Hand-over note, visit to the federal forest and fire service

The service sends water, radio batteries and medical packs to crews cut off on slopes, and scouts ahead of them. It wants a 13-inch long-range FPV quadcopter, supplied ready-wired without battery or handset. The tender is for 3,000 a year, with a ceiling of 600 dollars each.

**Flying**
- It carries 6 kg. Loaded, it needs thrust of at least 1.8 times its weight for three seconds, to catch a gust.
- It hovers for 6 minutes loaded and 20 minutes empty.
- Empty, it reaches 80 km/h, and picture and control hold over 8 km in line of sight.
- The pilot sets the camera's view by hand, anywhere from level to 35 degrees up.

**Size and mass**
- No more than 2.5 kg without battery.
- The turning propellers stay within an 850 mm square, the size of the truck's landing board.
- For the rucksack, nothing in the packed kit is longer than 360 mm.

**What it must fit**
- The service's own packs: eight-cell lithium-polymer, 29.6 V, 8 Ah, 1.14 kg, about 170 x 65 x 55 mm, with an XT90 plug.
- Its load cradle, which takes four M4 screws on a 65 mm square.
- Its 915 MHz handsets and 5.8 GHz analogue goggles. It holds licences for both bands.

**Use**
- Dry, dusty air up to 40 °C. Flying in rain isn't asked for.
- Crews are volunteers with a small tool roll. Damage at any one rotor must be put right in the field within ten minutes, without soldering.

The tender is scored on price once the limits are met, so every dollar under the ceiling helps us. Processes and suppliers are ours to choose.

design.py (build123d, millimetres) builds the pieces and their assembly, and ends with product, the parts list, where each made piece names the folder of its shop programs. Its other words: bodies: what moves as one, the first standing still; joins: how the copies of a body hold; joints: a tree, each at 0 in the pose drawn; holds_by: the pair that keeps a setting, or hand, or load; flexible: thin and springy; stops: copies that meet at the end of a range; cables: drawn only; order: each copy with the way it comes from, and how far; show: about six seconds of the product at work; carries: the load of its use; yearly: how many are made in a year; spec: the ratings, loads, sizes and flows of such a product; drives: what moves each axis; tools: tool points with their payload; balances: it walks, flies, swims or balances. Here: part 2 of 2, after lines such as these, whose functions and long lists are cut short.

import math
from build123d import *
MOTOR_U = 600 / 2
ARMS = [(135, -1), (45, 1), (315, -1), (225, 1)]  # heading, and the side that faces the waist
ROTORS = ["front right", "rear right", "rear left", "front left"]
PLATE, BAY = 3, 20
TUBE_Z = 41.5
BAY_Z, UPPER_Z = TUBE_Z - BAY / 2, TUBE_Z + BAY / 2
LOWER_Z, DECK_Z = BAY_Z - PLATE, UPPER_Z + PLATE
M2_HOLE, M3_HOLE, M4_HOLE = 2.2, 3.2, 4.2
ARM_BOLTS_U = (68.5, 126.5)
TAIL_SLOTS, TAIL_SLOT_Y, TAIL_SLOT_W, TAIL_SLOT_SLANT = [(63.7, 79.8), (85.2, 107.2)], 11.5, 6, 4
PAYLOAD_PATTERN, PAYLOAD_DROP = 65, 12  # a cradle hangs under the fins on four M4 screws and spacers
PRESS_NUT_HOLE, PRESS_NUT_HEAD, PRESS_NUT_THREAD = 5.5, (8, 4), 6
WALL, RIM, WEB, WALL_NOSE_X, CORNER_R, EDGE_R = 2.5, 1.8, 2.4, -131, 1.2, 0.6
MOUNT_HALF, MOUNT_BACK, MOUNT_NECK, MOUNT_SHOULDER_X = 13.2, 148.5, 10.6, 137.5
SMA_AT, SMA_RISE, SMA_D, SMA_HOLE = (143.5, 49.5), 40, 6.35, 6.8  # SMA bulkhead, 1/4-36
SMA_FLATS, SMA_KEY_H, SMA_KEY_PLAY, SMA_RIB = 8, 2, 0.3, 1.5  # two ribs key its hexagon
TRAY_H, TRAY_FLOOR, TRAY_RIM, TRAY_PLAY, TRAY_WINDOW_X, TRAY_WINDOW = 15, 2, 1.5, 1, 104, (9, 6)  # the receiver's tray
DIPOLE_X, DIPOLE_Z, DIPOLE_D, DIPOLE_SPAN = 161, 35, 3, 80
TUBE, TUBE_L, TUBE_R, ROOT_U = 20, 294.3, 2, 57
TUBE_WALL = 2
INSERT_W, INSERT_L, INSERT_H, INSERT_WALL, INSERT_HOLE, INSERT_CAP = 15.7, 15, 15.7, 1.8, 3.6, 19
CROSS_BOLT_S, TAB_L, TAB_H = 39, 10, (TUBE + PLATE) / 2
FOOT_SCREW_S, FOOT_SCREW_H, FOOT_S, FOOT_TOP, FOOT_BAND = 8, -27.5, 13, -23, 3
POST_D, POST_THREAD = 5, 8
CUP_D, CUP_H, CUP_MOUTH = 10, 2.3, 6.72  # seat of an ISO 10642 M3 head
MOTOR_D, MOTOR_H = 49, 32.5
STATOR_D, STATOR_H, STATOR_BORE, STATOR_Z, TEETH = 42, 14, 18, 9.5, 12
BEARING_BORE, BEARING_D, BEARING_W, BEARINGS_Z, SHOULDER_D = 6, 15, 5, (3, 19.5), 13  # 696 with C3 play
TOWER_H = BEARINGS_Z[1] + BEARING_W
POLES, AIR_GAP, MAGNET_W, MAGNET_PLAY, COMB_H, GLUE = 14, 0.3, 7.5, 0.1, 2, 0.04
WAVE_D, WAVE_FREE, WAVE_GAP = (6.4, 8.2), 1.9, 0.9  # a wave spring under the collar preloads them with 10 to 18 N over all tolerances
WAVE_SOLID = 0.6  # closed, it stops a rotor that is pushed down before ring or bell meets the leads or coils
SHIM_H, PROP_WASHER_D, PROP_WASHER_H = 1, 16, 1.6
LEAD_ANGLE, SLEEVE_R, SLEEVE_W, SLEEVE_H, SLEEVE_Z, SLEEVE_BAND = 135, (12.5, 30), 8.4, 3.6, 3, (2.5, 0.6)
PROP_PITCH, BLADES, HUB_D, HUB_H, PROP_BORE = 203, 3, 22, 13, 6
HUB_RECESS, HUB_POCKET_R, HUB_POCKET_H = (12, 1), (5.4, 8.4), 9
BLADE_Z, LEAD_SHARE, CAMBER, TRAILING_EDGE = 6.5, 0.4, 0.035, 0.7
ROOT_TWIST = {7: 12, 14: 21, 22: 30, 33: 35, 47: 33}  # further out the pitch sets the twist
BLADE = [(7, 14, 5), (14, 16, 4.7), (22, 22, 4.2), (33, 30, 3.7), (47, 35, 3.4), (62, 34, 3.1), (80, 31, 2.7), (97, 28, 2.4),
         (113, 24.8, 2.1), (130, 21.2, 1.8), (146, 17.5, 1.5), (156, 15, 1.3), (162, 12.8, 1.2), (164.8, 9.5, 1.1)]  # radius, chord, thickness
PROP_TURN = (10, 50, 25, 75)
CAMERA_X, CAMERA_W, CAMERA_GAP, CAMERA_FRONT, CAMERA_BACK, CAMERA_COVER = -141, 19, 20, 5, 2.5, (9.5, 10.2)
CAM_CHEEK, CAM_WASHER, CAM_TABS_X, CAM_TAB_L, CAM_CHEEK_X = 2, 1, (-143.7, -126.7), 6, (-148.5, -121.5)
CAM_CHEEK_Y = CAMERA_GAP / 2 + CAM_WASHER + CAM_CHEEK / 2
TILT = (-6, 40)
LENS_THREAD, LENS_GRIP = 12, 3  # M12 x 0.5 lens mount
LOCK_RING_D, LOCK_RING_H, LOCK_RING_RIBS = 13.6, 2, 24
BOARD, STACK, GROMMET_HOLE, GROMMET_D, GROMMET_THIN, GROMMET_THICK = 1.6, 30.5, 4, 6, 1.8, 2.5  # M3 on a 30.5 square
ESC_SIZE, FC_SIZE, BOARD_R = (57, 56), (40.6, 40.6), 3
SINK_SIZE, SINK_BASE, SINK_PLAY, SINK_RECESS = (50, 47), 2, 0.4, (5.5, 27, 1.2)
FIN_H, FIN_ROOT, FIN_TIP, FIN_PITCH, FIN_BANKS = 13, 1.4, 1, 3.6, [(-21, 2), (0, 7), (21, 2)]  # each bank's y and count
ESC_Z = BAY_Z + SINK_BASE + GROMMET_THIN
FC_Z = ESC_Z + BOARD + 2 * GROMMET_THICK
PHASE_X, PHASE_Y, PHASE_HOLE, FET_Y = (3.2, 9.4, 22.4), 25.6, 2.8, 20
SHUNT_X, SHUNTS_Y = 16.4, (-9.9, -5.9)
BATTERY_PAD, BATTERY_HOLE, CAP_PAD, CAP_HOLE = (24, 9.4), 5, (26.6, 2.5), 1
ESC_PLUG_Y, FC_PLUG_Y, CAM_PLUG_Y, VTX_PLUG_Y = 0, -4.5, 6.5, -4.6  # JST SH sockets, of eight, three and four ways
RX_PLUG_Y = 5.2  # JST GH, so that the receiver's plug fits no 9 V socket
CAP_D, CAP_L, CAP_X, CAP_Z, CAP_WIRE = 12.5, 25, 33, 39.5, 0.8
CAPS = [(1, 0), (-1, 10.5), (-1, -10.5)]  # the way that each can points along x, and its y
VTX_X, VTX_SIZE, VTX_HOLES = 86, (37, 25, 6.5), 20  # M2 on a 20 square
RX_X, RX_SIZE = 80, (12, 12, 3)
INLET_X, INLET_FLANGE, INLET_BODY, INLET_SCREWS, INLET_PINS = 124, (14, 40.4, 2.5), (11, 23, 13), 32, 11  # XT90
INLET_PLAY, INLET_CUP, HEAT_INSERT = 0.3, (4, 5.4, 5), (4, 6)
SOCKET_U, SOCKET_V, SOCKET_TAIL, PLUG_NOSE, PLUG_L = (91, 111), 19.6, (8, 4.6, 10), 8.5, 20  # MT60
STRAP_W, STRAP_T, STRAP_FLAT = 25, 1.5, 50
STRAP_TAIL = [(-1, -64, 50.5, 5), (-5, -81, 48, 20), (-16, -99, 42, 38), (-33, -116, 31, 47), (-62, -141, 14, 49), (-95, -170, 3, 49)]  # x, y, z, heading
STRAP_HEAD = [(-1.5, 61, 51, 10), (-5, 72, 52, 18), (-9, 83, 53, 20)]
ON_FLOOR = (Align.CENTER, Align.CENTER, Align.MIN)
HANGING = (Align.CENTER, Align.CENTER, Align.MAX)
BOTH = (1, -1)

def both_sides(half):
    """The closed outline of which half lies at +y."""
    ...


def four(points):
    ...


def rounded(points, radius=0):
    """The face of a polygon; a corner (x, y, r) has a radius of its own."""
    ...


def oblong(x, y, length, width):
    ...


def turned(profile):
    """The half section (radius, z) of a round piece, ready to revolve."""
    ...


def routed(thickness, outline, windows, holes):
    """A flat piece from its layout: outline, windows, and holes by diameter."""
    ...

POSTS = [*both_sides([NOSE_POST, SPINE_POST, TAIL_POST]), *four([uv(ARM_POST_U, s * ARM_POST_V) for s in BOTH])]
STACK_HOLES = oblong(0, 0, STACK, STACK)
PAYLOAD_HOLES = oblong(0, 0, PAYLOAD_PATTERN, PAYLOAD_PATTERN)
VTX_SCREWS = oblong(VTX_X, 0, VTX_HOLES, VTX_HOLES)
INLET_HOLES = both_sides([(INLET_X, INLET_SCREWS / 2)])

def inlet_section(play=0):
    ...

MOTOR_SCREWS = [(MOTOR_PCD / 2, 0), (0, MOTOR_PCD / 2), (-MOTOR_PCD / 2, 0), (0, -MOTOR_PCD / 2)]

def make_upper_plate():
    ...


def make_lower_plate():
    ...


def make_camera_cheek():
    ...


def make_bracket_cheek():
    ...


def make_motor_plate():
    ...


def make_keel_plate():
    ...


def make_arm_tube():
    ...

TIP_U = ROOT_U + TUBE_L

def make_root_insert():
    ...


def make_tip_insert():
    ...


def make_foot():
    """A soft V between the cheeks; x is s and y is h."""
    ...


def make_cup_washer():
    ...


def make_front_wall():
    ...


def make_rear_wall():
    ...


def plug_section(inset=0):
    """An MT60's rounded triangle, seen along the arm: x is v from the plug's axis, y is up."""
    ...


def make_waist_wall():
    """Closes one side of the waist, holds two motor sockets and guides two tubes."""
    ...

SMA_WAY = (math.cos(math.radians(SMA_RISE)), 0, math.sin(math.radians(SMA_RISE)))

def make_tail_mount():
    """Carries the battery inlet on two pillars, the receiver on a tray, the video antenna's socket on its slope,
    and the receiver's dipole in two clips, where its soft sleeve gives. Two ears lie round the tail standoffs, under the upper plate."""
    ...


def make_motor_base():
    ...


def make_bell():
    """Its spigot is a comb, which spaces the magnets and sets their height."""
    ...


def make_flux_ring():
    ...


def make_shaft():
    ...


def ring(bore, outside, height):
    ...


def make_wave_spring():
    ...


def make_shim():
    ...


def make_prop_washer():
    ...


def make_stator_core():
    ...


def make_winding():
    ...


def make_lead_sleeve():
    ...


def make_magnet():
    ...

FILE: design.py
# ---------------------------------------------------------------- propeller; z = 0 under the hub
def aerofoil(r, chord, thickness):
    """Points (y, z) of the back and of the face, from the leading edge, for a blade along +x that turns anticlockwise."""
    twist = math.radians(ROOT_TWIST[r]) if r in ROOT_TWIST else math.atan(PROP_PITCH / (2 * math.pi * r))
    back, face = [], []
    for k in range(11):
        t = (1 - math.cos(k * math.pi / 10)) / 2 if k < 5 else k / 10
        half = 5 * thickness * (0.2969 * math.sqrt(t) - 0.126 * t - 0.3516 * t ** 2 + 0.2843 * t ** 3 - 0.1036 * t ** 4)
        along, mean = (LEAD_SHARE - t) * chord, CAMBER * chord * (4 * t * (1 - t) - 1)
        for side, s in ((back, 1), (face, -1)):
            across = mean + s * half
            side.append((along * math.cos(twist) - across * math.sin(twist),
                         BLADE_Z + along * math.sin(twist) + across * math.cos(twist) + s * t * t * TRAILING_EDGE / 2))
    return back, face


def blade_section(r, chord, thickness):
    back, face = aerofoil(r, chord, thickness)
    points = [Vector(r, y, z) for y, z in back[::-1] + face[1:]]
    return Face(Wire([Edge.make_spline(points, parameters=list(range(len(points)))), Edge.make_line(points[-1], points[0])]))


def propeller(clockwise):
    lean = HUB_H / 2 * math.tan(math.radians(1))
    recess_r, recess_z = HUB_RECESS[0] / 2, HUB_H - HUB_RECESS[1]
    with BuildPart() as blade:
        loft([blade_section(*row) for row in BLADE])
    with BuildPart() as pocket:  # cores the hub between the blades
        with BuildSketch():
            r = sum(HUB_POCKET_R) / 2
            SlotArc(Edge.make_circle(r, start_angle=25, end_angle=95), HUB_POCKET_R[1] - HUB_POCKET_R[0])
        extrude(amount=HUB_POCKET_H, taper=1)
    with BuildPart() as prop:
        revolve(turned([(PROP_BORE / 2, 0), (HUB_D / 2 - lean, 0), (HUB_D / 2, HUB_H / 2), (HUB_D / 2 - lean, HUB_H), (recess_r, HUB_H),
                        (recess_r - 0.1, recess_z), (PROP_BORE / 2, recess_z)]), Axis.Z)
        with PolarLocations(0, BLADES):
            add(blade.part)
            add(pocket.part, mode=Mode.SUBTRACT)
        if clockwise:
            mirror(about=Plane.XZ, mode=Mode.REPLACE)
    return prop.part


def make_propeller_ccw():
    return propeller(False)


def make_propeller_cw():
    return propeller(True)


# ---------------------------------------------------------------- boards
PHASE_PADS = four([(x, PHASE_Y) for x in PHASE_X])
CAP_PADS = [[(sx * CAP_PAD[0], y + sx * s * CAP_PAD[1]) for s in (-1, 1)] for sx, y in CAPS]  # plus, minus


def bare_board(size, holes):
    return routed(BOARD, rounded(oblong(0, 0, *size), BOARD_R), [], {GROMMET_HOLE: STACK_HOLES, **holes})


def make_speed_controller():
    return bare_board(ESC_SIZE, {PHASE_HOLE: PHASE_PADS, BATTERY_HOLE: both_sides([BATTERY_PAD]), CAP_HOLE: sum(CAP_PADS, [])})


def make_flight_controller():
    return bare_board(FC_SIZE, {})


def sink_section():
    """Across the fins, which hang through the lower plate into the airstream; their roots lie on that plate's top."""
    half = SINK_SIZE[1] / 2
    fins = [y + (k - (count - 1) / 2) * FIN_PITCH for y, count in FIN_BANKS for k in range(count)]
    comb = [p for y in fins for p in ((y - FIN_ROOT / 2, 0), (y - FIN_TIP / 2, -FIN_H), (y + FIN_TIP / 2, -FIN_H), (y + FIN_ROOT / 2, 0))]
    return rounded([(-half, SINK_BASE), (-half, -FIN_H), *comb[2:-2], (half, -FIN_H), (half, SINK_BASE)], 0.4)


def sink_recess():
    """Keeps the sink and its pad away from the battery leads' joints."""
    return rounded(oblong(SINK_SIZE[0] / 2, 0, 2 * SINK_RECESS[0], SINK_RECESS[1]), 4)


def make_heat_sink():
    """Under the speed controller; the stack screws clamp it to the lower plate."""
    with BuildPart() as sink:
        extrude(Plane.YZ * sink_section(), SINK_SIZE[0] / 2, both=True)
        extrude(Pos(0, 0, SINK_BASE) * sink_recess(), -SINK_RECESS[2], mode=Mode.SUBTRACT)
        with Locations(*STACK_HOLES):
            Hole(3 / 2)
    return sink.part


# ---------------------------------------------------------------- bought pieces
def screw(head, d, length, key, key_depth):
    """head: its outline from the shank up to the top's centre."""
    with BuildPart() as part:
        revolve(turned([(0, -length), (d * 0.39, -length), (d / 2, d * 0.11 - length), *head]), Axis.Z)
        with BuildSketch(Plane.XY.offset(head[-1][1])):
            RegularPolygon(key / 2, 6, major_radius=False)
        extrude(amount=-key_depth, mode=Mode.SUBTRACT)
    return part.part


def make_button_screw(length):
    return screw([(1.5, 0), (2.85, 0), (2.85, 0.3), (2.3, 1.3, 2), (1.2, 1.65), (0, 1.65)], 3, length, 2, 1.1)


def make_countersunk_screw(length):
    return screw([(1.5, 1.5 - CUP_MOUTH / 2), (CUP_MOUTH / 2, 0), (0, 0)], 3, length, 2, 1.2)


def make_cap_screw(d, length):
    r, key = {2: (1.9, 1.5), 4: (3.5, 3)}[d]
    return screw([(d / 2, 0), (r, 0), (r, d * 0.9), (r - d * 0.1, d), (0, d)], d, length, key, d * 0.55)


def make_nut(d, across, height, collar=0):
    with BuildPart() as nut:
        with BuildSketch():
            RegularPolygon(across / 2, 6, major_radius=False)
        extrude(amount=height)
        if collar:
            with Locations((0, 0, height)):
                Cone(across * 0.47, across * 0.4, collar, align=ON_FLOOR)
        Cylinder(d / 2, height + collar, align=ON_FLOOR, mode=Mode.SUBTRACT)
    return nut.part


def make_standoff():
    with BuildPart() as post:
        Cylinder(POST_D / 2, BAY, align=ON_FLOOR)
        chamfer(edges().filter_by(GeomType.CIRCLE), 0.2)
        with Locations((0, 0, 0), (0, 0, BAY - POST_THREAD)):
            Cylinder(3 / 2, POST_THREAD, align=ON_FLOOR, mode=Mode.SUBTRACT)
    return post.part


PRESS_NUT_FOOT = 0.2 - PLATE


def make_press_nut():
    """Its knurled shank bites into the plate and its head bears the pull; it is closed, so that no screw reaches the wires."""
    knurl, (d, h), top = (PRESS_NUT_HOLE + 0.08) / 2, PRESS_NUT_HEAD, PRESS_NUT_FOOT + PRESS_NUT_THREAD
    with BuildPart() as nut:
        revolve(turned([(2, PRESS_NUT_FOOT), (knurl - 0.3, PRESS_NUT_FOOT), (knurl, PRESS_NUT_FOOT + 0.3), (knurl, 0), (d / 2, 0), (d / 2, h, 0.6), (0, h), (0, top), (2, top)]), Axis.Z)
    return nut.part


def make_heat_insert():
    with BuildPart() as insert:
        Cylinder(HEAT_INSERT[0] / 2, HEAT_INSERT[1], align=HANGING)
        Hole(3 / 2)
    return insert.part


def make_grommet():
    """z = 0 under its thin flange."""
    r, neck, top = GROMMET_D / 2, GROMMET_HOLE / 2, GROMMET_THIN + BOARD
    with BuildPart() as grommet:
        revolve(turned([(1.55, 0), (r, 0, 0.5), (r, GROMMET_THIN), (neck, GROMMET_THIN), (neck, top), (r, top), (r, top + GROMMET_THICK, 0.5), (1.55, top + GROMMET_THICK)]), Axis.Z)
    return grommet.part


def make_gap_pad():
    """Soft and insulating; drawn as the board, its transistors and its shunts press into it."""
    with BuildPart() as pad:
        with BuildSketch():
            Rectangle(*SINK_SIZE)
            add(sink_recess(), mode=Mode.SUBTRACT)
            with Locations(*STACK_HOLES):
                Circle(GROMMET_D / 2 + 0.3, mode=Mode.SUBTRACT)
        extrude(amount=GROMMET_THIN)
        with Locations(*four([(x, FET_Y, GROMMET_THIN) for x in PHASE_X])):
            Box(5.4, 6.2, 0.8, align=HANGING, mode=Mode.SUBTRACT)
        with Locations(*[(SHUNT_X, y, GROMMET_THIN) for y in SHUNTS_Y]):
            Box(6.6, 3.4, 1.1, align=HANGING, mode=Mode.SUBTRACT)
    return pad.part


def make_camera():
    """A 19 mm board camera, looking along -x from its pivot."""
    with BuildPart() as camera:
        with BuildSketch(Plane.YZ.offset(-CAMERA_FRONT)):
            RectangleRounded(CAMERA_W, CAMERA_W, 3)
        extrude(amount=CAMERA_FRONT + CAMERA_BACK)
        with BuildSketch(Plane.YZ.offset(CAMERA_BACK)):
            RectangleRounded(CAMERA_W - 3, CAMERA_COVER[1], 2)
        extrude(amount=CAMERA_COVER[0] - CAMERA_BACK)
        Cylinder(CAMERA_BACK, CAMERA_GAP, rotation=(90, 0, 0))
        with Locations((0, CAMERA_GAP / 2, 0), (0, -CAMERA_GAP / 2, 0)):
            Cylinder(1, 8, rotation=(90, 0, 0), mode=Mode.SUBTRACT)
        with Locations((-CAMERA_FRONT, 0, 0)):
            Cylinder(LENS_THREAD / 2, LENS_GRIP + 0.8, rotation=(0, 90, 0), align=ON_FLOOR, mode=Mode.SUBTRACT)
    return camera.part


def make_camera_connector():
    with BuildPart() as connector:
        with Locations((CAMERA_BACK, 0, CAMERA_COVER[1] / 2)):
            Box(5.5, 10, 3, align=(Align.MIN, Align.CENTER, Align.MIN))
    return connector.part


def make_lens():
    """M12 lens with its lock ring, along z from the camera's face."""
    with BuildPart() as lens:
        revolve(turned([(0, -LENS_GRIP), (LENS_THREAD / 2, -LENS_GRIP), (LENS_THREAD / 2, 4.4), (5, 4.4), (5, 6.6), (7, 7.4), (7, 13, 0.6), (5.4, 13), (5, 12), (2.5, 12.7, 6), (0, 12.7)]), Axis.Z)
        with BuildSketch():
            Circle(LOCK_RING_D / 2)
            with PolarLocations(LOCK_RING_D / 2, LOCK_RING_RIBS):
                Circle(0.4, mode=Mode.SUBTRACT)
        extrude(amount=LOCK_RING_H)
    return lens.part


def make_transmitter():
    x, y, z = VTX_SIZE
    with BuildPart() as case:
        extrude(rounded(oblong(0, 0, x, y), 2), z)
        with Locations((0, 0, z)), GridLocations(0, 2.4, 1, 7):
            Box(x, 1.2, 1.6, align=HANGING, mode=Mode.SUBTRACT)
        with GridLocations(VTX_HOLES, VTX_HOLES, 2, 2):
            Cylinder(1, 4, align=ON_FLOOR, mode=Mode.SUBTRACT)
        with Locations((x / 2, 0, 3)):
            Cylinder(1.6, 7, rotation=(0, 90, 0))  # MMCX plug
    return case.part


def make_receiver():
    x, y, z = RX_SIZE
    with BuildPart() as board:
        Box(x, y, 1, align=ON_FLOOR)
        with Locations((-1, 0, 0)):
            Box(6, 8, z, align=ON_FLOOR)
        with Locations((4.4, 0, 0)):
            Cylinder(1.2, z - 0.5, align=ON_FLOOR)
    return board.part


def make_capacitor():
    """Lies along x from its bung; its leads turn down into the speed controller."""
    reach, drop = CAP_X - CAP_PAD[0], CAP_Z - ESC_Z + 0.5
    with BuildPart() as can:
        revolve(rounded([(0, 0), (CAP_L, 0), (CAP_L, CAP_D / 2, 0.8), (3.4, CAP_D / 2), (2.6, CAP_D / 2 - 0.5), (1.8, CAP_D / 2), (0, CAP_D / 2, 0.6)]), Axis.X)
        for y in (CAP_PAD[1], -CAP_PAD[1]):
            with BuildLine() as lead:
                FilletPolyline((1, y, 0), (-reach, y, 0), (-reach, y, -drop), radius=1.5)
            with BuildSketch(Plane.YZ.offset(1)):
                with Locations((y, 0)):
                    Circle(CAP_WIRE / 2)
            sweep(path=lead.line)
    return can.part


def make_capacitor_pad():
    with BuildPart() as pad:
        Box(16, 8, 3, align=ON_FLOOR)
        with Locations((0, 0, CAP_Z - BAY_Z)):
            Cylinder(CAP_D / 2, CAP_L, rotation=(0, 90, 0), mode=Mode.SUBTRACT)
    return pad.part


def make_inlet():
    """XT90 panel inlet; z = 0 under its flange."""
    with BuildPart() as inlet:
        extrude(rounded(oblong(0, 0, *INLET_FLANGE[:2]), 2), INLET_FLANGE[2])
        extrude(inlet_section(), -INLET_BODY[2])
        extrude(Pos(0, 0, 3 - INLET_BODY[2]) * inlet_section(-1), INLET_BODY[2], mode=Mode.SUBTRACT)
        with GridLocations(0, INLET_SCREWS, 1, 2):
            Hole(M3_HOLE / 2)
        with GridLocations(0, INLET_PINS, 1, 2):
            Hole(4.5 / 2)
    return inlet.part


def make_inlet_pin():
    """Its solder cup is open toward the nose, and the lead's bared end lies in it."""
    foot, (bore, outside, length) = -INLET_BODY[2], INLET_CUP
    with BuildPart() as pin:
        revolve(turned([(0, foot - 0.5), (bore / 2, foot - 0.5), (bore / 2, foot - length), (outside / 2, foot - length), (outside / 2, foot), (2.25, foot), (2.25, 1, 1.2), (0, 1)]), Axis.Z)
        with Locations((0, 0, foot - 0.5)):
            Box(outside, outside, length, align=(Align.MAX, Align.CENTER, Align.MAX), mode=Mode.SUBTRACT)
    return pin.part


BULLETS, BULLET_D = PolarLocations(2.6, 3).local_locations, 3.5


def make_motor_socket():
    """Along z from the back of its housing; the lead cover lies behind."""
    length = SOCKET_U[1] - SOCKET_U[0]
    with BuildPart() as socket:
        extrude(plug_section(), length)
        extrude(Pos(0, 0, length) * plug_section(0.6), -PLUG_NOSE, mode=Mode.SUBTRACT)
        with Locations((0, 0, length - PLUG_NOSE)), Locations(*BULLETS):
            Cylinder(BULLET_D / 2, PLUG_NOSE - 1.5, align=ON_FLOOR)
        extrude(rounded(oblong(0, 0, *SOCKET_TAIL[1:]), 1.5), -SOCKET_TAIL[0])
    return socket.part


def make_motor_plug():
    """Along z from the socket's mouth."""
    with BuildPart() as plug:
        extrude(plug_section(), PLUG_L)
        for z in (3, 6, 9, 13):
            extrude(Pos(0, 0, z) * plug_section().cut(plug_section(0.3)), 0.7, mode=Mode.SUBTRACT)  # grip ribs
        extrude(plug_section(0.6), -PLUG_NOSE)
        with Locations(*BULLETS):
            Cylinder(BULLET_D / 2, PLUG_NOSE, align=HANGING, mode=Mode.SUBTRACT)
    return plug.part


SMA_NUT_H, SMA_OUT, SMA_IN, SMA_RECESS = 2, 11.5, WALL + 9, 2


def make_sma_socket():
    """z = 0 on the mount's slope."""
    with BuildPart() as socket:
        revolve(turned([(0, -SMA_IN), (1.6, -SMA_IN), (1.6, -WALL), (SMA_D / 2, -WALL), (SMA_D / 2, SMA_OUT), (2.3, SMA_OUT), (2.3, SMA_OUT - SMA_RECESS), (0, SMA_OUT - SMA_RECESS)]), Axis.Z)
        with BuildSketch(Plane.XY.offset(-WALL)):
            RegularPolygon(SMA_FLATS / 2, 6, major_radius=False, rotation=30)
        extrude(amount=-SMA_KEY_H)
    return socket.part


ANTENNA_L, ANTENNA_GRIP, SMA_PLAY = 150, 4.5, 0.8


def make_antenna_plug():
    """z = 0 on the socket's end."""
    with BuildPart() as plug:
        with BuildSketch(Plane.XY.offset(-ANTENNA_GRIP)):
            RegularPolygon(4, 6, major_radius=False)
        extrude(amount=8)
        Cylinder(2.6, 7, align=ON_FLOOR)
        with Locations((0, 0, SMA_PLAY)):
            Cylinder(SMA_D / 2, ANTENNA_GRIP + SMA_PLAY, align=HANGING, mode=Mode.SUBTRACT)
            Cylinder(2.25, SMA_RECESS + SMA_PLAY, align=HANGING)  # the nose, which seats in the socket
    return plug.part


def make_video_antenna():
    top = ANTENNA_L - ANTENNA_GRIP
    with BuildPart() as antenna:
        revolve(turned([(0, 7), (2.8, 7), (2.8, 16), (2.1, 19), (2.1, top - 30), (3.5, top - 22), (8.7, top - 17, 2), (8.7, top, 3), (0, top)]), Axis.Z)
    return antenna.part


def make_dipole():
    """The receiver's T antenna, along y."""
    with BuildPart() as dipole:
        Cylinder(DIPOLE_D / 2, DIPOLE_SPAN, rotation=(90, 0, 0))
        extrude(rounded(both_sides([(-11, 2), (-6, 2.5), (-1, 8), (2, 8)]), 0.8), DIPOLE_D / 2, both=True)
    return dipole.part


STRAP_Z = UPPER_Z - STRAP_T / 2


def strap_place(x, y, z, heading):
    return Pos(x, y, z) * Rot(0, 0, heading if y > 0 else -heading)


def make_strap():
    section = Plane.XZ * rounded(oblong(0, 0, STRAP_W, STRAP_T))
    with BuildPart() as strap:
        with Locations((0, 0, STRAP_Z)):
            Box(STRAP_W, 2 * STRAP_FLAT, STRAP_T)
        for s, stations in ((1, STRAP_HEAD), (-1, STRAP_TAIL)):
            loft([strap_place(*at) * section for at in [(0, s * STRAP_FLAT, STRAP_Z, 0), *stations]])
        with Locations(strap_place(*STRAP_HEAD[-1]) * Pos(0, 2, 0)):
            Cylinder(2.7, STRAP_W - 0.4, rotation=(0, 90, 0))  # the hem round the buckle's bar
            Cylinder(1.2, STRAP_W + 2, rotation=(0, 90, 0), mode=Mode.SUBTRACT)
    return strap.part


def make_buckle():
    """A wire ring; one long bar lies on the x axis."""
    with BuildPart() as buckle:
        with BuildSketch(Plane.YZ):
            Circle(1.2)
        sweep(path=rounded(oblong(0, 5.5, STRAP_W + 7, 11), 3).outer_wire())
    return buckle.part


# ---------------------------------------------------------------- places
FLIP = Rot(180, 0, 0)
ARM_AT = [Rot(0, 0, heading) for heading, _ in ARMS]
WAIST_SIDE = [side for _, side in ARMS]
BRACKET_AT = [arm * Pos(MOTOR_U, 0, TUBE_Z) for arm in ARM_AT]
MOTOR_AT = [arm * Pos(MOTOR_U, 0, DECK_Z) for arm in ARM_AT]
STATOR_AT = [motor * Rot(0, 0, side * LEAD_ANGLE) for motor, side in zip(MOTOR_AT, WAIST_SIDE)]
PROP_AT = [motor * Pos(0, 0, MOTOR_H) * Rot(0, 0, turn) for motor, turn in zip(MOTOR_AT, PROP_TURN)]
SOCKET_AT = [arm * Plane((SOCKET_U[0], side * SOCKET_V, TUBE_Z), x_dir=(0, side, 0), z_dir=(1, 0, 0)).location for arm, side in zip(ARM_AT, WAIST_SIDE)]
SMA_PLACE = Plane((SMA_AT[0], 0, SMA_AT[1]), x_dir=(0, 1, 0), z_dir=SMA_WAY).location
CAMERA_AT = Pos(CAMERA_X, 0, TUBE_Z)
CAP_AT = [Pos(sx * CAP_X, y, 0) * Rot(0, 0, 90 - 90 * sx) for sx, y in CAPS]
UPRIGHT = Rot(90, 0, 0)  # a flat piece's y goes up, and its thickness toward -y
BIG_WASHER = 0.8


def sideways(side):
    """Turns +z to +y or -y."""
    return Rot(-90 * side, 0, 0)


# Each bolt's seat, with +z out of the face under its head: eight through the body, then eight through the brackets.
BOLT_SEATS = [arm * Pos(u, 0, DECK_Z) for arm in ARM_AT for u in ARM_BOLTS_U]
BOLT_SEATS += [at * Pos(s * CROSS_BOLT_S, side * (TUBE / 2 + PLATE), 0) * sideways(side) for at, side in zip(BRACKET_AT, WAIST_SIDE) for s in (-1, 1)]
NUT_SEATS = [seat * Pos(0, 0, -TUBE - 2 * PLATE) * FLIP for seat in BOLT_SEATS]
FOOT_POSTS = [at * Pos(s * FOOT_SCREW_S, 0, FOOT_SCREW_H) for at in BRACKET_AT for s in BOTH]

if __name__ == "__main__":
    tube, root_insert, tip_insert, cheek, foot = make_arm_tube(), make_root_insert(), make_tip_insert(), make_bracket_cheek(), make_foot()
    motor_plate, keel_plate, camera_cheek = make_motor_plate(), make_keel_plate(), make_camera_cheek()
    front_wall, rear_wall, waist_wall = make_front_wall(), make_rear_wall(), make_waist_wall()
    standoff, cup, grommet, press_nut = make_standoff(), make_cup_washer(), make_grommet(), make_press_nut()
    capacitor, capacitor_pad, heat_insert, wave_spring = make_capacitor(), make_capacitor_pad(), make_heat_insert(), make_wave_spring()
    base, core, winding, sleeve = make_motor_base(), make_stator_core(), make_winding(), make_lead_sleeve()
    bell, flux_ring, magnet, shaft, shim = make_bell(), make_flux_ring(), make_magnet(), make_shaft(), make_shim()
    outer_ring, inner_ring = ring(9.4, BEARING_D, BEARING_W), ring(BEARING_BORE, 8.9, BEARING_W)
    prop_ccw, prop_cw, prop_washer = make_propeller_ccw(), make_propeller_cw(), make_prop_washer()
    socket, plug, pin = make_motor_socket(), make_motor_plug(), make_inlet_pin()
    m3x6, m3x8, m3x22 = map(make_button_screw, (6, 8, 22))
    m3x35, m2x6, m4x8, m4x10 = make_countersunk_screw(35), make_cap_screw(2, 6), make_cap_screw(4, 8), make_cap_screw(4, 10)
    locknut, prop_nut = make_nut(3, 5.5, 2.4, 1.6), make_nut(6, 10, 5.2, 1.8)
    big_washer, camera_washer = ring(M3_HOLE, 9, BIG_WASHER), ring(M2_HOLE, 5, CAM_WASHER)
    assembly = Compound(children=[
        Pos(0, 0, LOWER_Z) * make_lower_plate(),  # Lower plate-1
        Pos(0, 0, UPPER_Z) * make_upper_plate(),  # Upper plate-1
        *[Pos(*at, BAY_Z) * press_nut for at in PAYLOAD_HOLES],  # Payload nut
        *[Pos(0, 0, TUBE_Z) * Rot(turn, 0, 0) * front_wall for turn in (0, 180)],  # Front wall
        *[Pos(0, 0, TUBE_Z) * Rot(turn, 0, 0) * rear_wall for turn in (0, 180)],  # Rear wall
        *[Pos(0, 0, TUBE_Z) * Rot(0, 0, turn) * waist_wall for turn in (0, 180)],  # Waist wall
        Pos(0, 0, BAY_Z) * make_tail_mount(),  # Tail mount-1
        *[Pos(*at, BAY_Z) * standoff for at in POSTS],  # Standoff
        *[at * UPRIGHT * Pos(0, 0, -TUBE / 2) * standoff for at in FOOT_POSTS],  # Standoff
        *[Pos(*at, LOWER_Z) * FLIP * m3x8 for at in POSTS],  # Frame screw
        *[Pos(*at, DECK_Z) * m3x8 for at in POSTS],  # Frame screw
        *[at * sideways(side) * Pos(0, 0, TUBE / 2 + PLATE) * m3x8 for at in FOOT_POSTS for side in BOTH],  # Foot screw
        *[arm * Pos(ROOT_U, 0, TUBE_Z) * tube for arm in ARM_AT],  # Arm tube
        *[arm * Pos(ROOT_U, 0, TUBE_Z - INSERT_H / 2) * root_insert for arm in ARM_AT],  # Root insert
        *[arm * Pos(TIP_U, 0, TUBE_Z) * Rot(90, 0, 180) * Pos(0, 0, -INSERT_H / 2) * tip_insert for arm in ARM_AT],  # Tip insert
        *[seat * cup for seat in BOLT_SEATS],  # Cup washer
        *[seat * Pos(0, 0, CUP_H) * m3x35 for seat in BOLT_SEATS],  # Arm bolt
        *[seat * big_washer for seat in NUT_SEATS],  # Wide washer
        *[seat * Pos(0, 0, BIG_WASHER) * locknut for seat in NUT_SEATS],  # Arm nut
        *[at * Pos(0, side * TAB_H + PLATE / 2, 0) * UPRIGHT * cheek for at in BRACKET_AT for side in BOTH],  # Bracket cheek
        *[at * Pos(0, 0, TUBE / 2) * motor_plate for at in BRACKET_AT],  # Motor plate
        *[at * Pos(0, 0, -TUBE / 2 - PLATE) * keel_plate for at in BRACKET_AT],  # Keel plate
        *[at * Pos(0, TUBE / 2, 0) * UPRIGHT * foot for at in BRACKET_AT],  # Foot
        *[at * Pos(*hole, -PLATE) * FLIP * m4x8 for at in MOTOR_AT for hole in MOTOR_SCREWS[1::2]],  # Motor screw
        *[at * Pos(*hole, -PLATE - TUBE_WALL) * FLIP * m4x10 for at in MOTOR_AT for hole in MOTOR_SCREWS[0::2]],  # Long motor screw
        *[at * Rot(0, 0, -LEAD_ANGLE) * base for at in STATOR_AT],  # Motor base
        *[at * core for at in STATOR_AT],  # Stator core
        *[at * winding for at in STATOR_AT],  # Winding
        *[at * sleeve for at in STATOR_AT],  # Lead sleeve
        *[at * Pos(0, 0, z) * outer_ring for at in MOTOR_AT for z in BEARINGS_Z],  # Bearing outer ring
        *[at * Pos(0, 0, z) * inner_ring for at in MOTOR_AT for z in BEARINGS_Z],  # Bearing inner ring
        *[at * Pos(0, 0, TOWER_H) * wave_spring for at in MOTOR_AT],  # Wave spring
        *[at * bell for at in MOTOR_AT],  # Bell
        *[at * flux_ring for at in MOTOR_AT],  # Flux ring
        *[at * Rot(0, 0, k * 360 / POLES) * magnet for at in MOTOR_AT for k in range(POLES)],  # Magnet
        *[at * shaft for at in MOTOR_AT],  # Motor shaft
        *[at * Pos(0, 0, BEARINGS_Z[0] - SHIM_H) * shim for at in MOTOR_AT],  # Shim
        *[at * Pos(0, 0, BEARINGS_Z[0] - SHIM_H) * FLIP * m3x6 for at in MOTOR_AT],  # Shaft screw
        *[at * prop_ccw for at in PROP_AT[0::2]],  # Propeller CCW
        *[at * prop_cw for at in PROP_AT[1::2]],  # Propeller CW
        *[at * Pos(0, 0, HUB_H + PROP_WASHER_H) * FLIP * prop_washer for at in PROP_AT],  # Propeller washer
        *[at * Pos(0, 0, HUB_H + PROP_WASHER_H) * prop_nut for at in PROP_AT],  # Propeller nut
        *[at * socket for at in SOCKET_AT],  # Motor socket
        *[at * Pos(0, 0, SOCKET_U[1] - SOCKET_U[0]) * plug for at in SOCKET_AT],  # Motor plug
        *[Pos(*at, LOWER_Z) * FLIP * m3x22 for at in STACK_HOLES],  # Stack screw
        Pos(0, 0, BAY_Z) * make_heat_sink(),  # Heat sink-1
        Pos(0, 0, BAY_Z + SINK_BASE) * make_gap_pad(),  # Thermal pad-1
        *[Pos(*at, ESC_Z - GROMMET_THIN) * grommet for at in STACK_HOLES],  # Grommet
        *[Pos(*at, FC_Z + BOARD + GROMMET_THIN) * FLIP * grommet for at in STACK_HOLES],  # Grommet
        *[Pos(*at, FC_Z + BOARD + GROMMET_THIN) * locknut for at in STACK_HOLES],  # Stack nut
        Pos(0, 0, ESC_Z) * make_speed_controller(),  # Speed controller-1
        Pos(0, 0, FC_Z) * make_flight_controller(),  # Flight controller-1
        *[at * Pos(0, 0, CAP_Z) * capacitor for at in CAP_AT],  # Capacitor
        *[at * Pos(CAP_L / 2 + 2, 0, BAY_Z) * capacitor_pad for at in CAP_AT],  # Capacitor pad
        Pos(VTX_X, 0, BAY_Z) * make_transmitter(),  # Video transmitter-1
        *[Pos(*at, LOWER_Z) * FLIP * m2x6 for at in VTX_SCREWS],  # Transmitter screw
        Pos(RX_X, 0, BAY_Z + TRAY_H) * make_receiver(),  # Receiver-1
        Pos(DIPOLE_X, 0, DIPOLE_Z) * make_dipole(),  # Receiver antenna-1
        SMA_PLACE * make_sma_socket(),  # SMA socket-1
        SMA_PLACE * make_nut(SMA_D, SMA_FLATS, SMA_NUT_H),  # SMA nut-1
        SMA_PLACE * Pos(0, 0, SMA_OUT) * make_antenna_plug(),  # Antenna plug-1
        SMA_PLACE * Pos(0, 0, SMA_OUT) * make_video_antenna(),  # Video antenna-1
        Pos(INLET_X, 0, DECK_Z) * make_inlet(),  # Battery inlet-1
        *[Pos(INLET_X, s * INLET_PINS / 2, DECK_Z) * pin for s in BOTH],  # Inlet pin
        *[Pos(*at, DECK_Z + INLET_FLANGE[2]) * m3x8 for at in INLET_HOLES],  # Inlet screw
        *[Pos(*at, DECK_Z) * heat_insert for at in INLET_HOLES],  # Inlet insert
        *[Pos(0, s * CAM_CHEEK_Y + CAM_CHEEK / 2, TUBE_Z) * UPRIGHT * camera_cheek for s in BOTH],  # Camera cheek
        CAMERA_AT * make_camera(),  # Camera-1
        CAMERA_AT * make_camera_connector(),  # Camera connector-1
        CAMERA_AT * Pos(-CAMERA_FRONT, 0, 0) * Rot(0, -90, 0) * make_lens(),  # Lens-1
        *[CAMERA_AT * sideways(s) * Pos(0, 0, CAMERA_GAP / 2) * camera_washer for s in BOTH],  # Camera washer
        *[CAMERA_AT * sideways(s) * Pos(0, 0, CAM_CHEEK_Y + CAM_CHEEK / 2) * m2x6 for s in BOTH],  # Camera screw
        make_strap(),  # Battery strap-1
        strap_place(*STRAP_HEAD[-1]) * Pos(0, 2, 0) * Rot(155, 0, 0) * make_buckle(),  # Buckle-1
    ])


# ---------------------------------------------------------------- the product
def point(place, *local):
    return [round(v, 3) for v in (place * Pos(*local)).position]


def way(place, *local):
    return [round(b - a, 4) for a, b in zip(place.position, (place * Pos(*local)).position)]


def copies(name, k, each=1, first=0):
    """The names of arm k's copies of a piece."""
    return [f"{name}-{first + k * each + i + 1}" for i in range(each)]


def put(names, direction=None, travel=40):
    names = [names] if isinstance(names, str) else names
    return {"put": names, "from": direction, "travel": travel} if direction else {"put": names}


UP, DOWN = [0, 0, 1], [0, 0, -1]


def bolt_steps(k, first, out):
    """Arm k's two bolts of the body (first = 0) or of the bracket (first = 8)."""
    back = [-v for v in out]
    return [put(copies(name, k, 2, first), direction) for name, direction in (("Cup washer", out), ("Arm bolt", out), ("Wide washer", back), ("Arm nut", back))]

def arm_steps(k):
    """Builds arm k aside: rotor, motor, foot, then the tube with its bracket."""
    n, arm = k + 1, ARM_AT[k]
    out, inward, left, right = way(arm, 1, 0, 0), way(arm, -1, 0, 0), way(arm, 0, 1, 0), way(arm, 0, -1, 0)
    bearings = list(zip(copies("Bearing outer ring", k, 2), copies("Bearing inner ring", k, 2)))
    cheeks, foot_screws = copies("Bracket cheek", k, 2), copies("Foot screw", k, 4)
    return [
        # Each rotor, and each propeller, is balanced to G 6.3 with a dab of epoxy before it is fitted
        {"group": f"rotor {n}", "steps": [put(f"Flux ring-{n}"), put(f"Bell-{n}", UP), put(copies("Magnet", k, POLES), DOWN), put(f"Motor shaft-{n}", DOWN, 60)]},
        {"group": f"motor {n}", "steps": [
            put(f"Motor base-{n}"), put(list(bearings[0]), DOWN), put(list(bearings[1]), UP), put([f"Stator core-{n}", f"Winding-{n}", f"Lead sleeve-{n}"], UP),
            put(f"Wave spring-{n}", UP), put(f"@rotor {n}", UP), put(f"Shim-{n}", DOWN), put(f"Shaft screw-{n}", DOWN), put(f"Motor plate-{n}", DOWN), put(copies("Motor screw", k, 2), DOWN)]},
        {"group": f"foot {n}", "steps": [put(f"Foot-{n}"), put(copies("Standoff", k, 2, len(POSTS)), right)]},
        {"group": f"arm {n}", "steps": [
            put(f"Arm tube-{n}"), put(f"Root insert-{n}", inward, 90), put(f"Tip insert-{n}", out, 110),
            put(f"@motor {n}", UP), put(copies("Long motor screw", k, 2), DOWN), put(f"Keel plate-{n}", DOWN),
            put(cheeks[0], left), put(f"@foot {n}", right), put(foot_screws[0::2], left),
            put(cheeks[1], right), put(foot_screws[1::2], right), *bolt_steps(k, 8, way(arm, 0, WAIST_SIDE[k], 0))]},
        put(f"@arm {n}", out, 110), *bolt_steps(k, 0, UP), put(f"Motor plug-{n}", out, 20),
    ]


def propeller_name(k):
    return f"Propeller {'CW' if k % 2 else 'CCW'}-{k // 2 + 1}"


def rotor_copies(k):
    singles = ("Bell", "Flux ring", "Motor shaft", "Wave spring", "Shim", "Shaft screw", "Propeller washer", "Propeller nut")
    return [*[f"{name}-{k + 1}" for name in singles], propeller_name(k), *copies("Magnet", k, POLES), *copies("Bearing inner ring", k, 2)]


WALL_OF_ARM = (1, 1, 2, 2)


def arm_joins(k):
    n = k + 1
    return [*[[c, f"Arm tube-{n}", "glue"] for c in (f"Root insert-{n}", f"Tip insert-{n}")],
            *[[c, f"Motor base-{n}", "press"] for c in copies("Bearing outer ring", k, 2)],
            *[[c, f"Flux ring-{n}", "glue"] for c in [f"Bell-{n}", *copies("Magnet", k, POLES)]],
            [f"Motor shaft-{n}", f"Bell-{n}", "press"], [f"Stator core-{n}", f"Motor base-{n}", "glue"], [f"Motor socket-{n}", f"Waist wall-{WALL_OF_ARM[k]}", "glue"],
            [f"Shaft screw-{n}", f"Motor shaft-{n}", "glue"],  # threadlocker
            [f"Motor plug-{n}", f"Motor socket-{n}", "press"]]  # held by its sprung contacts, and pulled off by hand


def cable(d, finish, *stations):
    """Stations: a point and the way on from it, on the frame unless a body's name comes first."""
    return {"d": d, "finish": finish, "through": [list(s) if isinstance(s[0], str) else ["frame", *map(list, s)] for s in stations]}


PHASE_WIRE, BATTERY_WIRE, SIGNAL_WIRE = 2.7, 5.2, 0.8  # 16, 10 and 30 AWG silicone


def phase_cables(k):
    """Three wires from the speed controller to arm k's socket, and three on from its plug to the motor."""
    arm, stator, side = ARM_AT[k], STATOR_AT[k], WAIST_SIDE[k]
    sx, sy = (math.copysign(1, v) for v in way(arm, 1, 0, 0)[:2])
    on_arm = lambda u, v, z, dv=0, dz=0: (point(arm, u, side * v, z), way(arm, 1, side * dv, dz))
    wires = []
    for i, x in zip((-1, 0, 1), PHASE_X):
        z = TUBE_Z + 3 * i
        wires.append(cable(PHASE_WIRE, "black rubber", ((sx * x, sy * PHASE_Y, ESC_Z + BOARD + PHASE_WIRE / 2), (sx * 0.25 * (1 - i), sy, 0)),
                           on_arm(68, SOCKET_V + 0.3, z), on_arm(SOCKET_U[0] - SOCKET_TAIL[0], SOCKET_V + 0.3, z)))
        wires.append(cable(PHASE_WIRE, "black rubber", on_arm(SOCKET_U[1] + PLUG_L, SOCKET_V + (2.6 if i == 0 else -1.3), TUBE_Z + 2.3 * i),
                           on_arm(185, 12.5, z), on_arm(228, 18, z + 3, 0.25, 0.2),
                           (point(stator, SLEEVE_R[1], side * i * PHASE_WIRE, SLEEVE_Z), way(stator, -1, 0, 0))))
    return wires


def loom(colours, *stations):
    """Signal wires side by side at a pitch of 1 across y. The first is on pin 1, which lies to the right as they leave the socket."""
    leaving = stations[0][-1][0]
    shifted = lambda s, dy: (*s[:-2], [s[-2][0], s[-2][1] + leaving * dy, s[-2][2]], list(s[-1]))
    return [cable(SIGNAL_WIRE, f"{colour} plastic", *[shifted(s, i - (len(colours) - 1) / 2) for s in stations]) for i, colour in enumerate(colours)]


ESC_PLUG_Z, FC_PLUG_Z, FC_EDGE = ESC_Z + BOARD + 1.5, FC_Z + BOARD + 1.5, FC_SIZE[0] / 2
AFT, FORE = (1, 0, 0), (-1, 0, 0)
CARBON, BLACK, GOLD, YELLOW = "#5c5d60 plastic", "#1c1c1e plastic", "brass", "#f5c518 plastic"
ANODISED, SCREW_BLACK = "#141416 paint", "blackened steel"
STATOR = "wound stator 4214, 12 teeth, 380 rpm/V, 33.6 V 60 A 1760 W"
CAMERA = "FPV camera 19 mm, 1/3 inch CMOS, 2.1 mm lens, 5 to 30 V 1 W"
INLET, STRAP, ANTENNA = "XT90E-M panel connector 90 A", "battery strap 25 x 300 with buckle", "5.8 GHz RHCP antenna 150 mm, SMA"
THRUST, PAYLOAD_KG, BATTERY_KG, CRAFT_KG = 47.6, 6, 1.14, 2.3
BATTERY_LOAD = 4 * THRUST * BATTERY_KG / (BATTERY_KG + CRAFT_KG)  # the pack on the upper plate, at full thrust without payload


def made(name, material, finish):
    return {name: {"folder": name.lower().replace(" ", "_"), "material": material, "finish": finish}}


def thread(male, d, pitch, start, end):
    return {"male": male, "d": d, "pitch": pitch, "from": list(start), "to": list(end)}


product = {
    "name": "13-inch long-range FPV quadcopter",
    "yearly": 3000,
    "pieces": {
        # The body plates' fibres lie along the arms; polyimide tape lines both plates at wires and joints, and heat-shrink covers the inlet's cups
        **made("Upper plate", "carbon laminate", CARBON), **made("Lower plate", "carbon laminate", CARBON),
        **{k: v for name in ("Camera cheek", "Bracket cheek", "Motor plate", "Keel plate", "Arm tube") for k, v in made(name, "phenolic laminate", CARBON).items()},
        **{k: v for name in ("Front wall", "Rear wall", "Waist wall", "Root insert", "Tip insert") for k, v in made(name, "PA6-GF30", BLACK).items()},
        **made("Tail mount", "PA6", BLACK), **made("Foot", "TPU", BLACK),
        **made("Propeller CCW", "PA6-GF30", "#303134 plastic"), **made("Propeller CW", "PA6-GF30", "#303134 plastic"),
        **made("Heat sink", "aluminium 6063-T6", ANODISED), **made("Cup washer", "aluminium 6061-T6", "#3c3d40 paint"),
        **made("Propeller washer", "aluminium 6061-T6", ANODISED),
        **made("Motor base", "aluminium 7075-T6", ANODISED), **made("Bell", "aluminium 7075-T6", ANODISED),
        **made("Flux ring", "mild steel S235", "#141416 paint"), **made("Motor shaft", "alloy steel 42CrMo4", SCREW_BLACK), **made("Shim", "brass C360", GOLD),
        **made("Speed controller", "FR4", "#16305c plastic"), **made("Flight controller", "FR4", "#16305c plastic"),
        # Every screw that has no locknut goes in with threadlocker; only the turning one is listed as a join
        "Frame screw": {"bought": "ISO7380 M3x8", "finish": SCREW_BLACK},
        "Foot screw": {"bought": "ISO7380 M3x8", "finish": SCREW_BLACK},
        "Shaft screw": {"bought": "ISO7380 M3x6", "finish": SCREW_BLACK},
        "Inlet screw": {"bought": "ISO7380 M3x8", "finish": SCREW_BLACK},
        "Stack screw": {"bought": "ISO7380 M3x22", "finish": SCREW_BLACK},
        "Arm bolt": {"bought": "ISO10642 M3x35", "finish": SCREW_BLACK},
        "Motor screw": {"bought": "ISO4762 M4x8", "finish": SCREW_BLACK},
        "Long motor screw": {"bought": "ISO4762 M4x10", "finish": SCREW_BLACK},
        "Transmitter screw": {"bought": "ISO4762 M2x6", "finish": SCREW_BLACK},
        "Camera screw": {"bought": "ISO4762 M2x6", "finish": SCREW_BLACK},
        "Arm nut": {"bought": "ISO10511 M3", "finish": "zinc steel"},
        "Propeller nut": {"bought": "ISO7040 M6", "finish": SCREW_BLACK},  # 3 N m: the hub then holds 6 N m by friction
        "Stack nut": {"bought": "ISO10511 M3", "finish": "zinc steel"},
        "Inlet insert": {"bought": "INSERT M3x6"},
        "Payload nut": {"bought": "closed knurled press nut M4 for laminate", "material": "stainless steel 303", "finish": "nickel", "grams": 1.4,
                        "threads": [thread(False, 4, 0.7, (0, 0, PRESS_NUT_FOOT), (0, 0, PRESS_NUT_FOOT + PRESS_NUT_THREAD))]},
        "Standoff": {"bought": "round standoff M3 x 20, 5 across", "material": "aluminium 6061-T6", "finish": ANODISED, "grams": 0.8,
                     "threads": [thread(False, 3, 0.5, (0, 0, 0), (0, 0, POST_THREAD)), thread(False, 3, 0.5, (0, 0, BAY), (0, 0, BAY - POST_THREAD))]},
        "Wave spring": {"bought": f"crest-to-crest wave spring {WAVE_D[0]} x {WAVE_D[1]}, free length {WAVE_FREE}, 16 N at {WAVE_GAP}, solid at {WAVE_SOLID}", "material": "stainless spring steel 301", "finish": "nickel", "grams": 0.1},
        "Thermal pad": {"bought": "soft thermal gap pad 50 x 47 x 2, 5 W/mK", "material": "silicone", "finish": "#8d9299 rubber", "grams": 11},
        "Wide washer": {"bought": "large washer ISO 7093, 3.2 x 9 x 0.8", "material": "mild steel S235", "finish": "zinc steel", "grams": 0.35},
        "Camera washer": {"bought": "nylon friction washer 2.2 x 5 x 1", "material": "PA6", "finish": BLACK, "grams": 0.02},
        "Grommet": {"bought": "silicone board grommet M3", "material": "silicone", "finish": "#e0b020 rubber", "grams": 0.15},
        "Bearing outer ring": {"bought": "BEARING 696"},  # ordered as 696-2Z with C3 play: shielded against dust
        "Bearing inner ring": {"bought": "BEARING 696"},
        "Stator core": {"bought": STATOR, "material": "electrical steel M270-35A", "finish": "#3f6b55 paint", "grams": 72},
        "Winding": {"bought": STATOR, "material": "copper", "finish": "copper", "grams": 48},
        "Lead sleeve": {"bought": STATOR, "material": "silicone", "finish": "black rubber", "grams": 2},
        "Magnet": {"bought": "neodymium arc magnet N48SH 7.5 x 14 x 1.4", "finish": "nickel", "grams": 1.1},
        "Motor socket": {"bought": "MT60 three-pole socket 60 A", "material": "PA6", "finish": YELLOW, "grams": 4},
        "Motor plug": {"bought": "MT60 three-pole plug 60 A", "material": "PA6", "finish": YELLOW, "grams": 4},
        "Battery inlet": {"bought": INLET, "material": "PA6", "finish": "#3a3b3d plastic", "grams": 4},
        "Inlet pin": {"bought": INLET, "material": "brass C360", "finish": GOLD, "grams": 2.4},
        "Capacitor": {"bought": "polymer hybrid capacitor 470 uF 50 V, 8 A ripple, 12.5 x 25", "finish": BLACK, "grams": 4.5},
        "Capacitor pad": {"bought": "double-sided foam tape 16 x 8 x 3", "material": "foam", "finish": "dark grey plastic", "grams": 0.1},
        "Video transmitter": {"bought": "5.8 GHz video transmitter 2.5 W, 7 to 28 V, MMCX", "material": "aluminium 6061-T6", "finish": "#26282b paint", "grams": 19,
                              "threads": [thread(False, 2, 0.4, (*at, 0), (*at, 4)) for at in oblong(0, 0, VTX_HOLES, VTX_HOLES)]},
        "Receiver": {"bought": "915 MHz radio receiver 5 V 0.5 W, in a shrink sleeve", "finish": "#1f6b45 plastic", "grams": 0.6},
        "Receiver antenna": {"bought": "915 MHz T antenna", "material": "TPU", "finish": BLACK, "grams": 3},
        "SMA socket": {"bought": "SMA bulkhead socket with MMCX pigtail", "material": "brass C360", "finish": GOLD, "grams": 4,
                       "threads": [thread(True, SMA_D, 0.706, (0, 0, -1), (0, 0, SMA_OUT))]},
        "SMA nut": {"bought": "SMA panel nut 1/4-36", "material": "brass C360", "finish": GOLD, "grams": 0.4,
                    "threads": [thread(False, SMA_D, 0.706, (0, 0, 0), (0, 0, SMA_NUT_H))]},
        "Antenna plug": {"bought": ANTENNA, "material": "brass C360", "finish": GOLD, "grams": 3,
                         "threads": [thread(False, SMA_D, 0.706, (0, 0, -ANTENNA_GRIP), (0, 0, SMA_PLAY))]},
        "Video antenna": {"bought": ANTENNA, "material": "PC-ABS", "finish": BLACK, "grams": 9},
        "Camera": {"bought": CAMERA, "material": "ABS", "finish": BLACK, "grams": 3.5,
                   "threads": [*[thread(False, 2, 0.4, (0, s * CAMERA_GAP / 2, 0), (0, s * (CAMERA_GAP / 2 - 4), 0)) for s in BOTH],
                               thread(False, LENS_THREAD, 0.5, (-CAMERA_FRONT, 0, 0), (LENS_GRIP + 0.8 - CAMERA_FRONT, 0, 0))]},
        "Camera connector": {"bought": CAMERA, "material": "PA6", "finish": "#ece8d8 plastic", "grams": 0.2},
        "Lens": {"bought": CAMERA, "material": "aluminium 6061-T6", "finish": "#55585e paint", "grams": 2.5,
                 "threads": [thread(True, LENS_THREAD, 0.5, (0, 0, 0), (0, 0, -LENS_GRIP))]},
        "Battery strap": {"bought": STRAP, "material": "fabric", "finish": "#202022 fabric", "grams": 10, "flexible": True},
        "Buckle": {"bought": STRAP, "material": "mild steel S235", "finish": "nickel", "grams": 3},
    },
    "bodies": {"frame": ["Lower plate-1"],
               **{f"{name} rotor": rotor_copies(k) for k, name in enumerate(ROTORS)},
               "camera": ["Camera-1", "Camera connector-1", "Lens-1", *copies("Camera screw", 0, 2), *copies("Camera washer", 0, 2)]},
    "joins": [*[join for k in range(4) for join in arm_joins(k)],
              *[join for can, pad in zip(copies("Capacitor", 0, len(CAPS)), copies("Capacitor pad", 0, len(CAPS)))
                for join in ([can, "Speed controller-1", "solder"], [can, pad, "glue"], [pad, "Lower plate-1", "glue"])],
              *[[nut, "Lower plate-1", "press"] for nut in copies("Payload nut", 0, 4)], *[[c, "Tail mount-1", "press"] for c in copies("Inlet insert", 0, 2)],
              ["Receiver antenna-1", "Tail mount-1", "snap"], ["Receiver-1", "Tail mount-1", "glue"]],  # the receiver is on double-sided tape
    "joints": [*[{"name": name, "type": "hinge", "on": "frame", "moves": f"{name} rotor", "at": point(MOTOR_AT[k], 0, 0, STATOR_Z), "axis": UP} for k, name in enumerate(ROTORS)],
               {"name": "camera tilt", "type": "hinge", "on": "frame", "moves": "camera", "at": [CAMERA_X, 0, TUBE_Z], "axis": [0, 1, 0], "range": list(TILT),
                "holds_by": ["Camera washer-1", "Camera cheek-1"]}],
    "stops": [{"joint": "camera tilt", "at": end, "between": ["Camera-1", "Lower plate-1"]} for end in TILT],
    # 9.55 / 380 = 0.025 N m an ampere: 30 A steady, 60 A peak; 380 x 29.6 V = 11,250 rpm idle.
    # The propeller gives the rated 47.6 N at 8,700 rpm, for 1.05 N m and 45 A; hovering with the full load it takes 0.5 N m.
    "drives": [{"joint": name, "by": [f"Stator core-{k + 1}", f"Flux ring-{k + 1}"], "rated": 0.75, "peak": 1.5, "speed": 11250 * 6, "brake": False} for k, name in enumerate(ROTORS)],
    "tools": [{"on": "Lower plate-1", "at": [0, 0, LOWER_Z - PAYLOAD_DROP], "payload_kg": PAYLOAD_KG}],
    "balances": True,
    "carries": [{"on": copies("Payload nut", 0, 4), "newtons": round(PAYLOAD_KG * 9.81)}, {"on": ["Upper plate-1"], "newtons": round(BATTERY_LOAD)}],
    # Battery rail: 8S pack (not supplied), 29.6 V; XT90 inlet, two 10 AWG leads, speed controller. Hovering takes 16 A without payload and 55 A with it.
    #   An XT90 is rated 45 A for hours and 90 A for a minute; a flight with the full load lasts seven minutes. The flight controller reads the shunts
    #   (10 mV an ampere, filtered, to 330 A), holds the sum to 90 A, and passes the 180 A of full thrust for five seconds only, which warm the pins by 20 K.
    #   Three capacitors of 8 A each and twelve ceramics take the bridges' ripple, 20 A with the full load; a 36 V suppressor clamps the rail under 60 V.
    #   Each motor: one 80 A bridge of the speed controller, three 16 AWG wires, MT60 socket and plug, three 16 AWG leads; position from back-EMF.
    #   The board loses 14 W hovering with the full load and 27 W at 4 x 30 A; pad and heat sink, 2.2 K/W in flight, keep it 31 and 60 K over the air.
    #   Each bridge's microcontroller reads its own temperature, and cuts the current back from 110 C.
    #   10 V 0.3 A and 3.3 V 0.15 A, from two step-down converters on the speed controller: gate drivers, microcontrollers, current amplifier.
    #   Flight controller: eight-way harness (battery through a 1.5 A fuse, ground, current, spare, four motor commands).
    # 9 V 2 A from the flight controller: camera (three wires, with video) and video transmitter (four wires, with video and control).
    # 5 V 2 A from the flight controller: receiver (four wires, serial port), overlay chip, and 3.3 V for microcontroller, gyro, barometer and log.
    #   Its converter and USB each feed this rail through a diode, so USB alone leaves the battery rail dead.
    # There is no stop button, brake, fan or main fuse: the handset or a lost link disarms the motors, and the XT90 plug breaks the supply.
    "cables": [
        *[cable(BATTERY_WIRE, f"{colour} rubber", ((BATTERY_PAD[0], s * BATTERY_PAD[1], ESC_Z + BOARD + BATTERY_WIRE / 2), AFT),
                ((62, s * TAIL_SLOT_Y, TUBE_Z + 1), (1, 0, 0.15)), ((88, s * TAIL_SLOT_Y, TUBE_Z + 2.5), (1, 0, -0.1)), ((106, s * 9.5, TUBE_Z - 0.7), (1, -s * 0.3, -0.2)),
                ((INLET_X, s * INLET_PINS / 2, DECK_Z - INLET_BODY[2] - 0.5 - BATTERY_WIRE / 2), AFT)) for s, colour in ((1, "black"), (-1, "red"))],
        *[wire for k in range(4) for wire in phase_cables(k)],
        *loom(["red", "black", "yellow", "green", "white", "white", "white", "white"], ((-ESC_SIZE[0] / 2, ESC_PLUG_Y, ESC_PLUG_Z), FORE),
              ((-ESC_SIZE[0] / 2 - 3.3, ESC_PLUG_Y, (ESC_PLUG_Z + FC_PLUG_Z) / 2), UP), ((-ESC_SIZE[0] / 2, ESC_PLUG_Y - 1.5, FC_PLUG_Z), (1, -0.5, 0)), ((-FC_EDGE, FC_PLUG_Y, FC_PLUG_Z), AFT)),
        *loom(["red", "black", "yellow"], ((-FC_EDGE, CAM_PLUG_Y, FC_PLUG_Z), FORE), ((-48, 0, FC_PLUG_Z), (-1, 0, -0.1)), ((-82, 0, BAY_Z + 4), FORE), ((-112, 0, TUBE_Z + 3), FORE),
              ("camera", (CAMERA_X + CAMERA_BACK + 5.5, 0, TUBE_Z + CAMERA_COVER[1] / 2 + 1.5), FORE)),
        *loom(["red", "black", "yellow", "green"], ((FC_EDGE, VTX_PLUG_Y, FC_PLUG_Z), AFT), ((42, -3, UPPER_Z - 3), AFT), ((57, -3, UPPER_Z - 3.5), (1, 0, -0.2)),
              ((64, -3, TUBE_Z), (0.2, 0, -1)), ((VTX_X - VTX_SIZE[0] / 2, -3, BAY_Z + 4), (1, 0, -0.6))),
        *loom(["red", "black", "orange", "white"], ((FC_EDGE, RX_PLUG_Y, FC_PLUG_Z + 0.6), AFT), ((42, 4, UPPER_Z - 3), AFT), ((RX_X - RX_SIZE[0] / 2, 2, BAY_Z + TRAY_H + 1), AFT)),
        # Both coaxial leads pass under the inlet's cups.
        cable(1.8, "#b9764a plastic", ((VTX_X + VTX_SIZE[0] / 2 + 3.5, 0, BAY_Z + 3), AFT), ((INLET_X - 4, 0, BAY_Z + 1.5), AFT), (point(SMA_PLACE, 0, 0, -SMA_IN), SMA_WAY)),
        cable(1.1, "black rubber", ((RX_X + 5.6, 0, BAY_Z + TRAY_H + 2), AFT), ((TRAY_WINDOW_X - 8, 0, BAY_Z + TRAY_H + 2), AFT), ((TRAY_WINDOW_X, -1, BAY_Z + TRAY_H - 1), (1, -0.1, -1.2)),
              ((INLET_X - 2, -2, BAY_Z + 1.5), AFT), ((MOUNT_BACK - 14, -1.5, DIPOLE_Z), (1, 0.1, 0.15)), ((MOUNT_BACK - 4, 0, DIPOLE_Z + 0.5), AFT), ((DIPOLE_X - 11, 0, DIPOLE_Z), AFT)),
    ],
    "order": [
        put("Lower plate-1"), put(copies("Payload nut", 0, 4), UP), put("Heat sink-1", UP), put(copies("Stack screw", 0, 4), DOWN),
        put("Thermal pad-1", UP), put(copies("Capacitor pad", 0, len(CAPS)), UP),
        {"group": "speed controller", "steps": [put("Speed controller-1"), put(copies("Grommet", 0, 4), UP, 10), put(copies("Capacitor", 0, len(CAPS)), UP)]},
        put("@speed controller", UP),
        {"group": "flight controller", "steps": [put("Flight controller-1"), put(copies("Grommet", 1, 4), UP, 10)]},
        put("@flight controller", UP), put(copies("Stack nut", 0, 4), UP),
        put("Video transmitter-1", UP), put(copies("Transmitter screw", 0, 4), DOWN),
        # The inlet goes in with its leads soldered on; their other ends are soldered to the speed controller from above, while the bay is open.
        {"group": "tail", "steps": [put("Tail mount-1"), put(copies("Inlet insert", 0, 2), UP), put("SMA socket-1", [-v for v in SMA_WAY], 16), put("SMA nut-1", list(SMA_WAY)),
                                    put("Receiver-1", UP), put("Receiver antenna-1", UP), put(["Battery inlet-1", *copies("Inlet pin", 0, 2)], UP), put(copies("Inlet screw", 0, 2), UP)]},
        put(copies("Rear wall", 0, 2), UP), put("@tail", UP), put(copies("Front wall", 0, 2), UP),
        *[step for wall in (1, 2) for step in (
            {"group": f"waist {wall}", "steps": [put(f"Waist wall-{wall}"), *[put(f"Motor socket-{k + 1}", way(ARM_AT[k], 1, 0, 0), 60) for k in range(4) if WALL_OF_ARM[k] == wall]]},
            put(f"@waist {wall}", UP))],
        put(copies("Standoff", 0, len(POSTS)), UP), put(copies("Frame screw", 0, len(POSTS)), DOWN),
        {"group": "camera", "steps": [put(["Camera-1", "Camera connector-1", "Lens-1"]), *[put(f"Camera {name}-{n}", [0, s, 0]) for n, s in ((1, 1), (2, -1)) for name in ("washer", "cheek", "screw")]]},
        put("@camera", UP), put(["Battery strap-1", "Buckle-1"], UP),
        put("Upper plate-1", UP), put(copies("Frame screw", 1, len(POSTS)), UP),
        *[step for k in range(4) for step in arm_steps(k)],
        put(["Antenna plug-1", "Video antenna-1"], list(SMA_WAY)),
        put([propeller_name(k) for k in range(4)], UP), put(copies("Propeller washer", 0, 4), UP), put(copies("Propeller nut", 0, 4), UP),
    ],
    "show": [{"move": {"camera tilt": 30}, "seconds": 1},
             {"move": dict(zip(ROTORS, (720, -720, 720, -720))), "seconds": 2, "steady": True},
             {"move": dict(zip(ROTORS, (1800, -2520, 2520, -1800))), "seconds": 2.5, "steady": True},
             {"move": {"camera tilt": 0}, "seconds": 0.5}],
    "spec": {"grams": CRAFT_KG * 1000,
             "volts": 29.6, "watts": 4 * 1760,
             "mates": [["Lower plate-1", "holes 30.5"], ["Payload nut-1", "M4"], ["Motor plate-1", "PCD 30"]],
             "loads": [{"on": f"Motor plate-{k + 1}", "newtons": THRUST, "way": UP, "at": point(MOTOR_AT[k], 0, 0, 0)} for k in range(4)]},
}
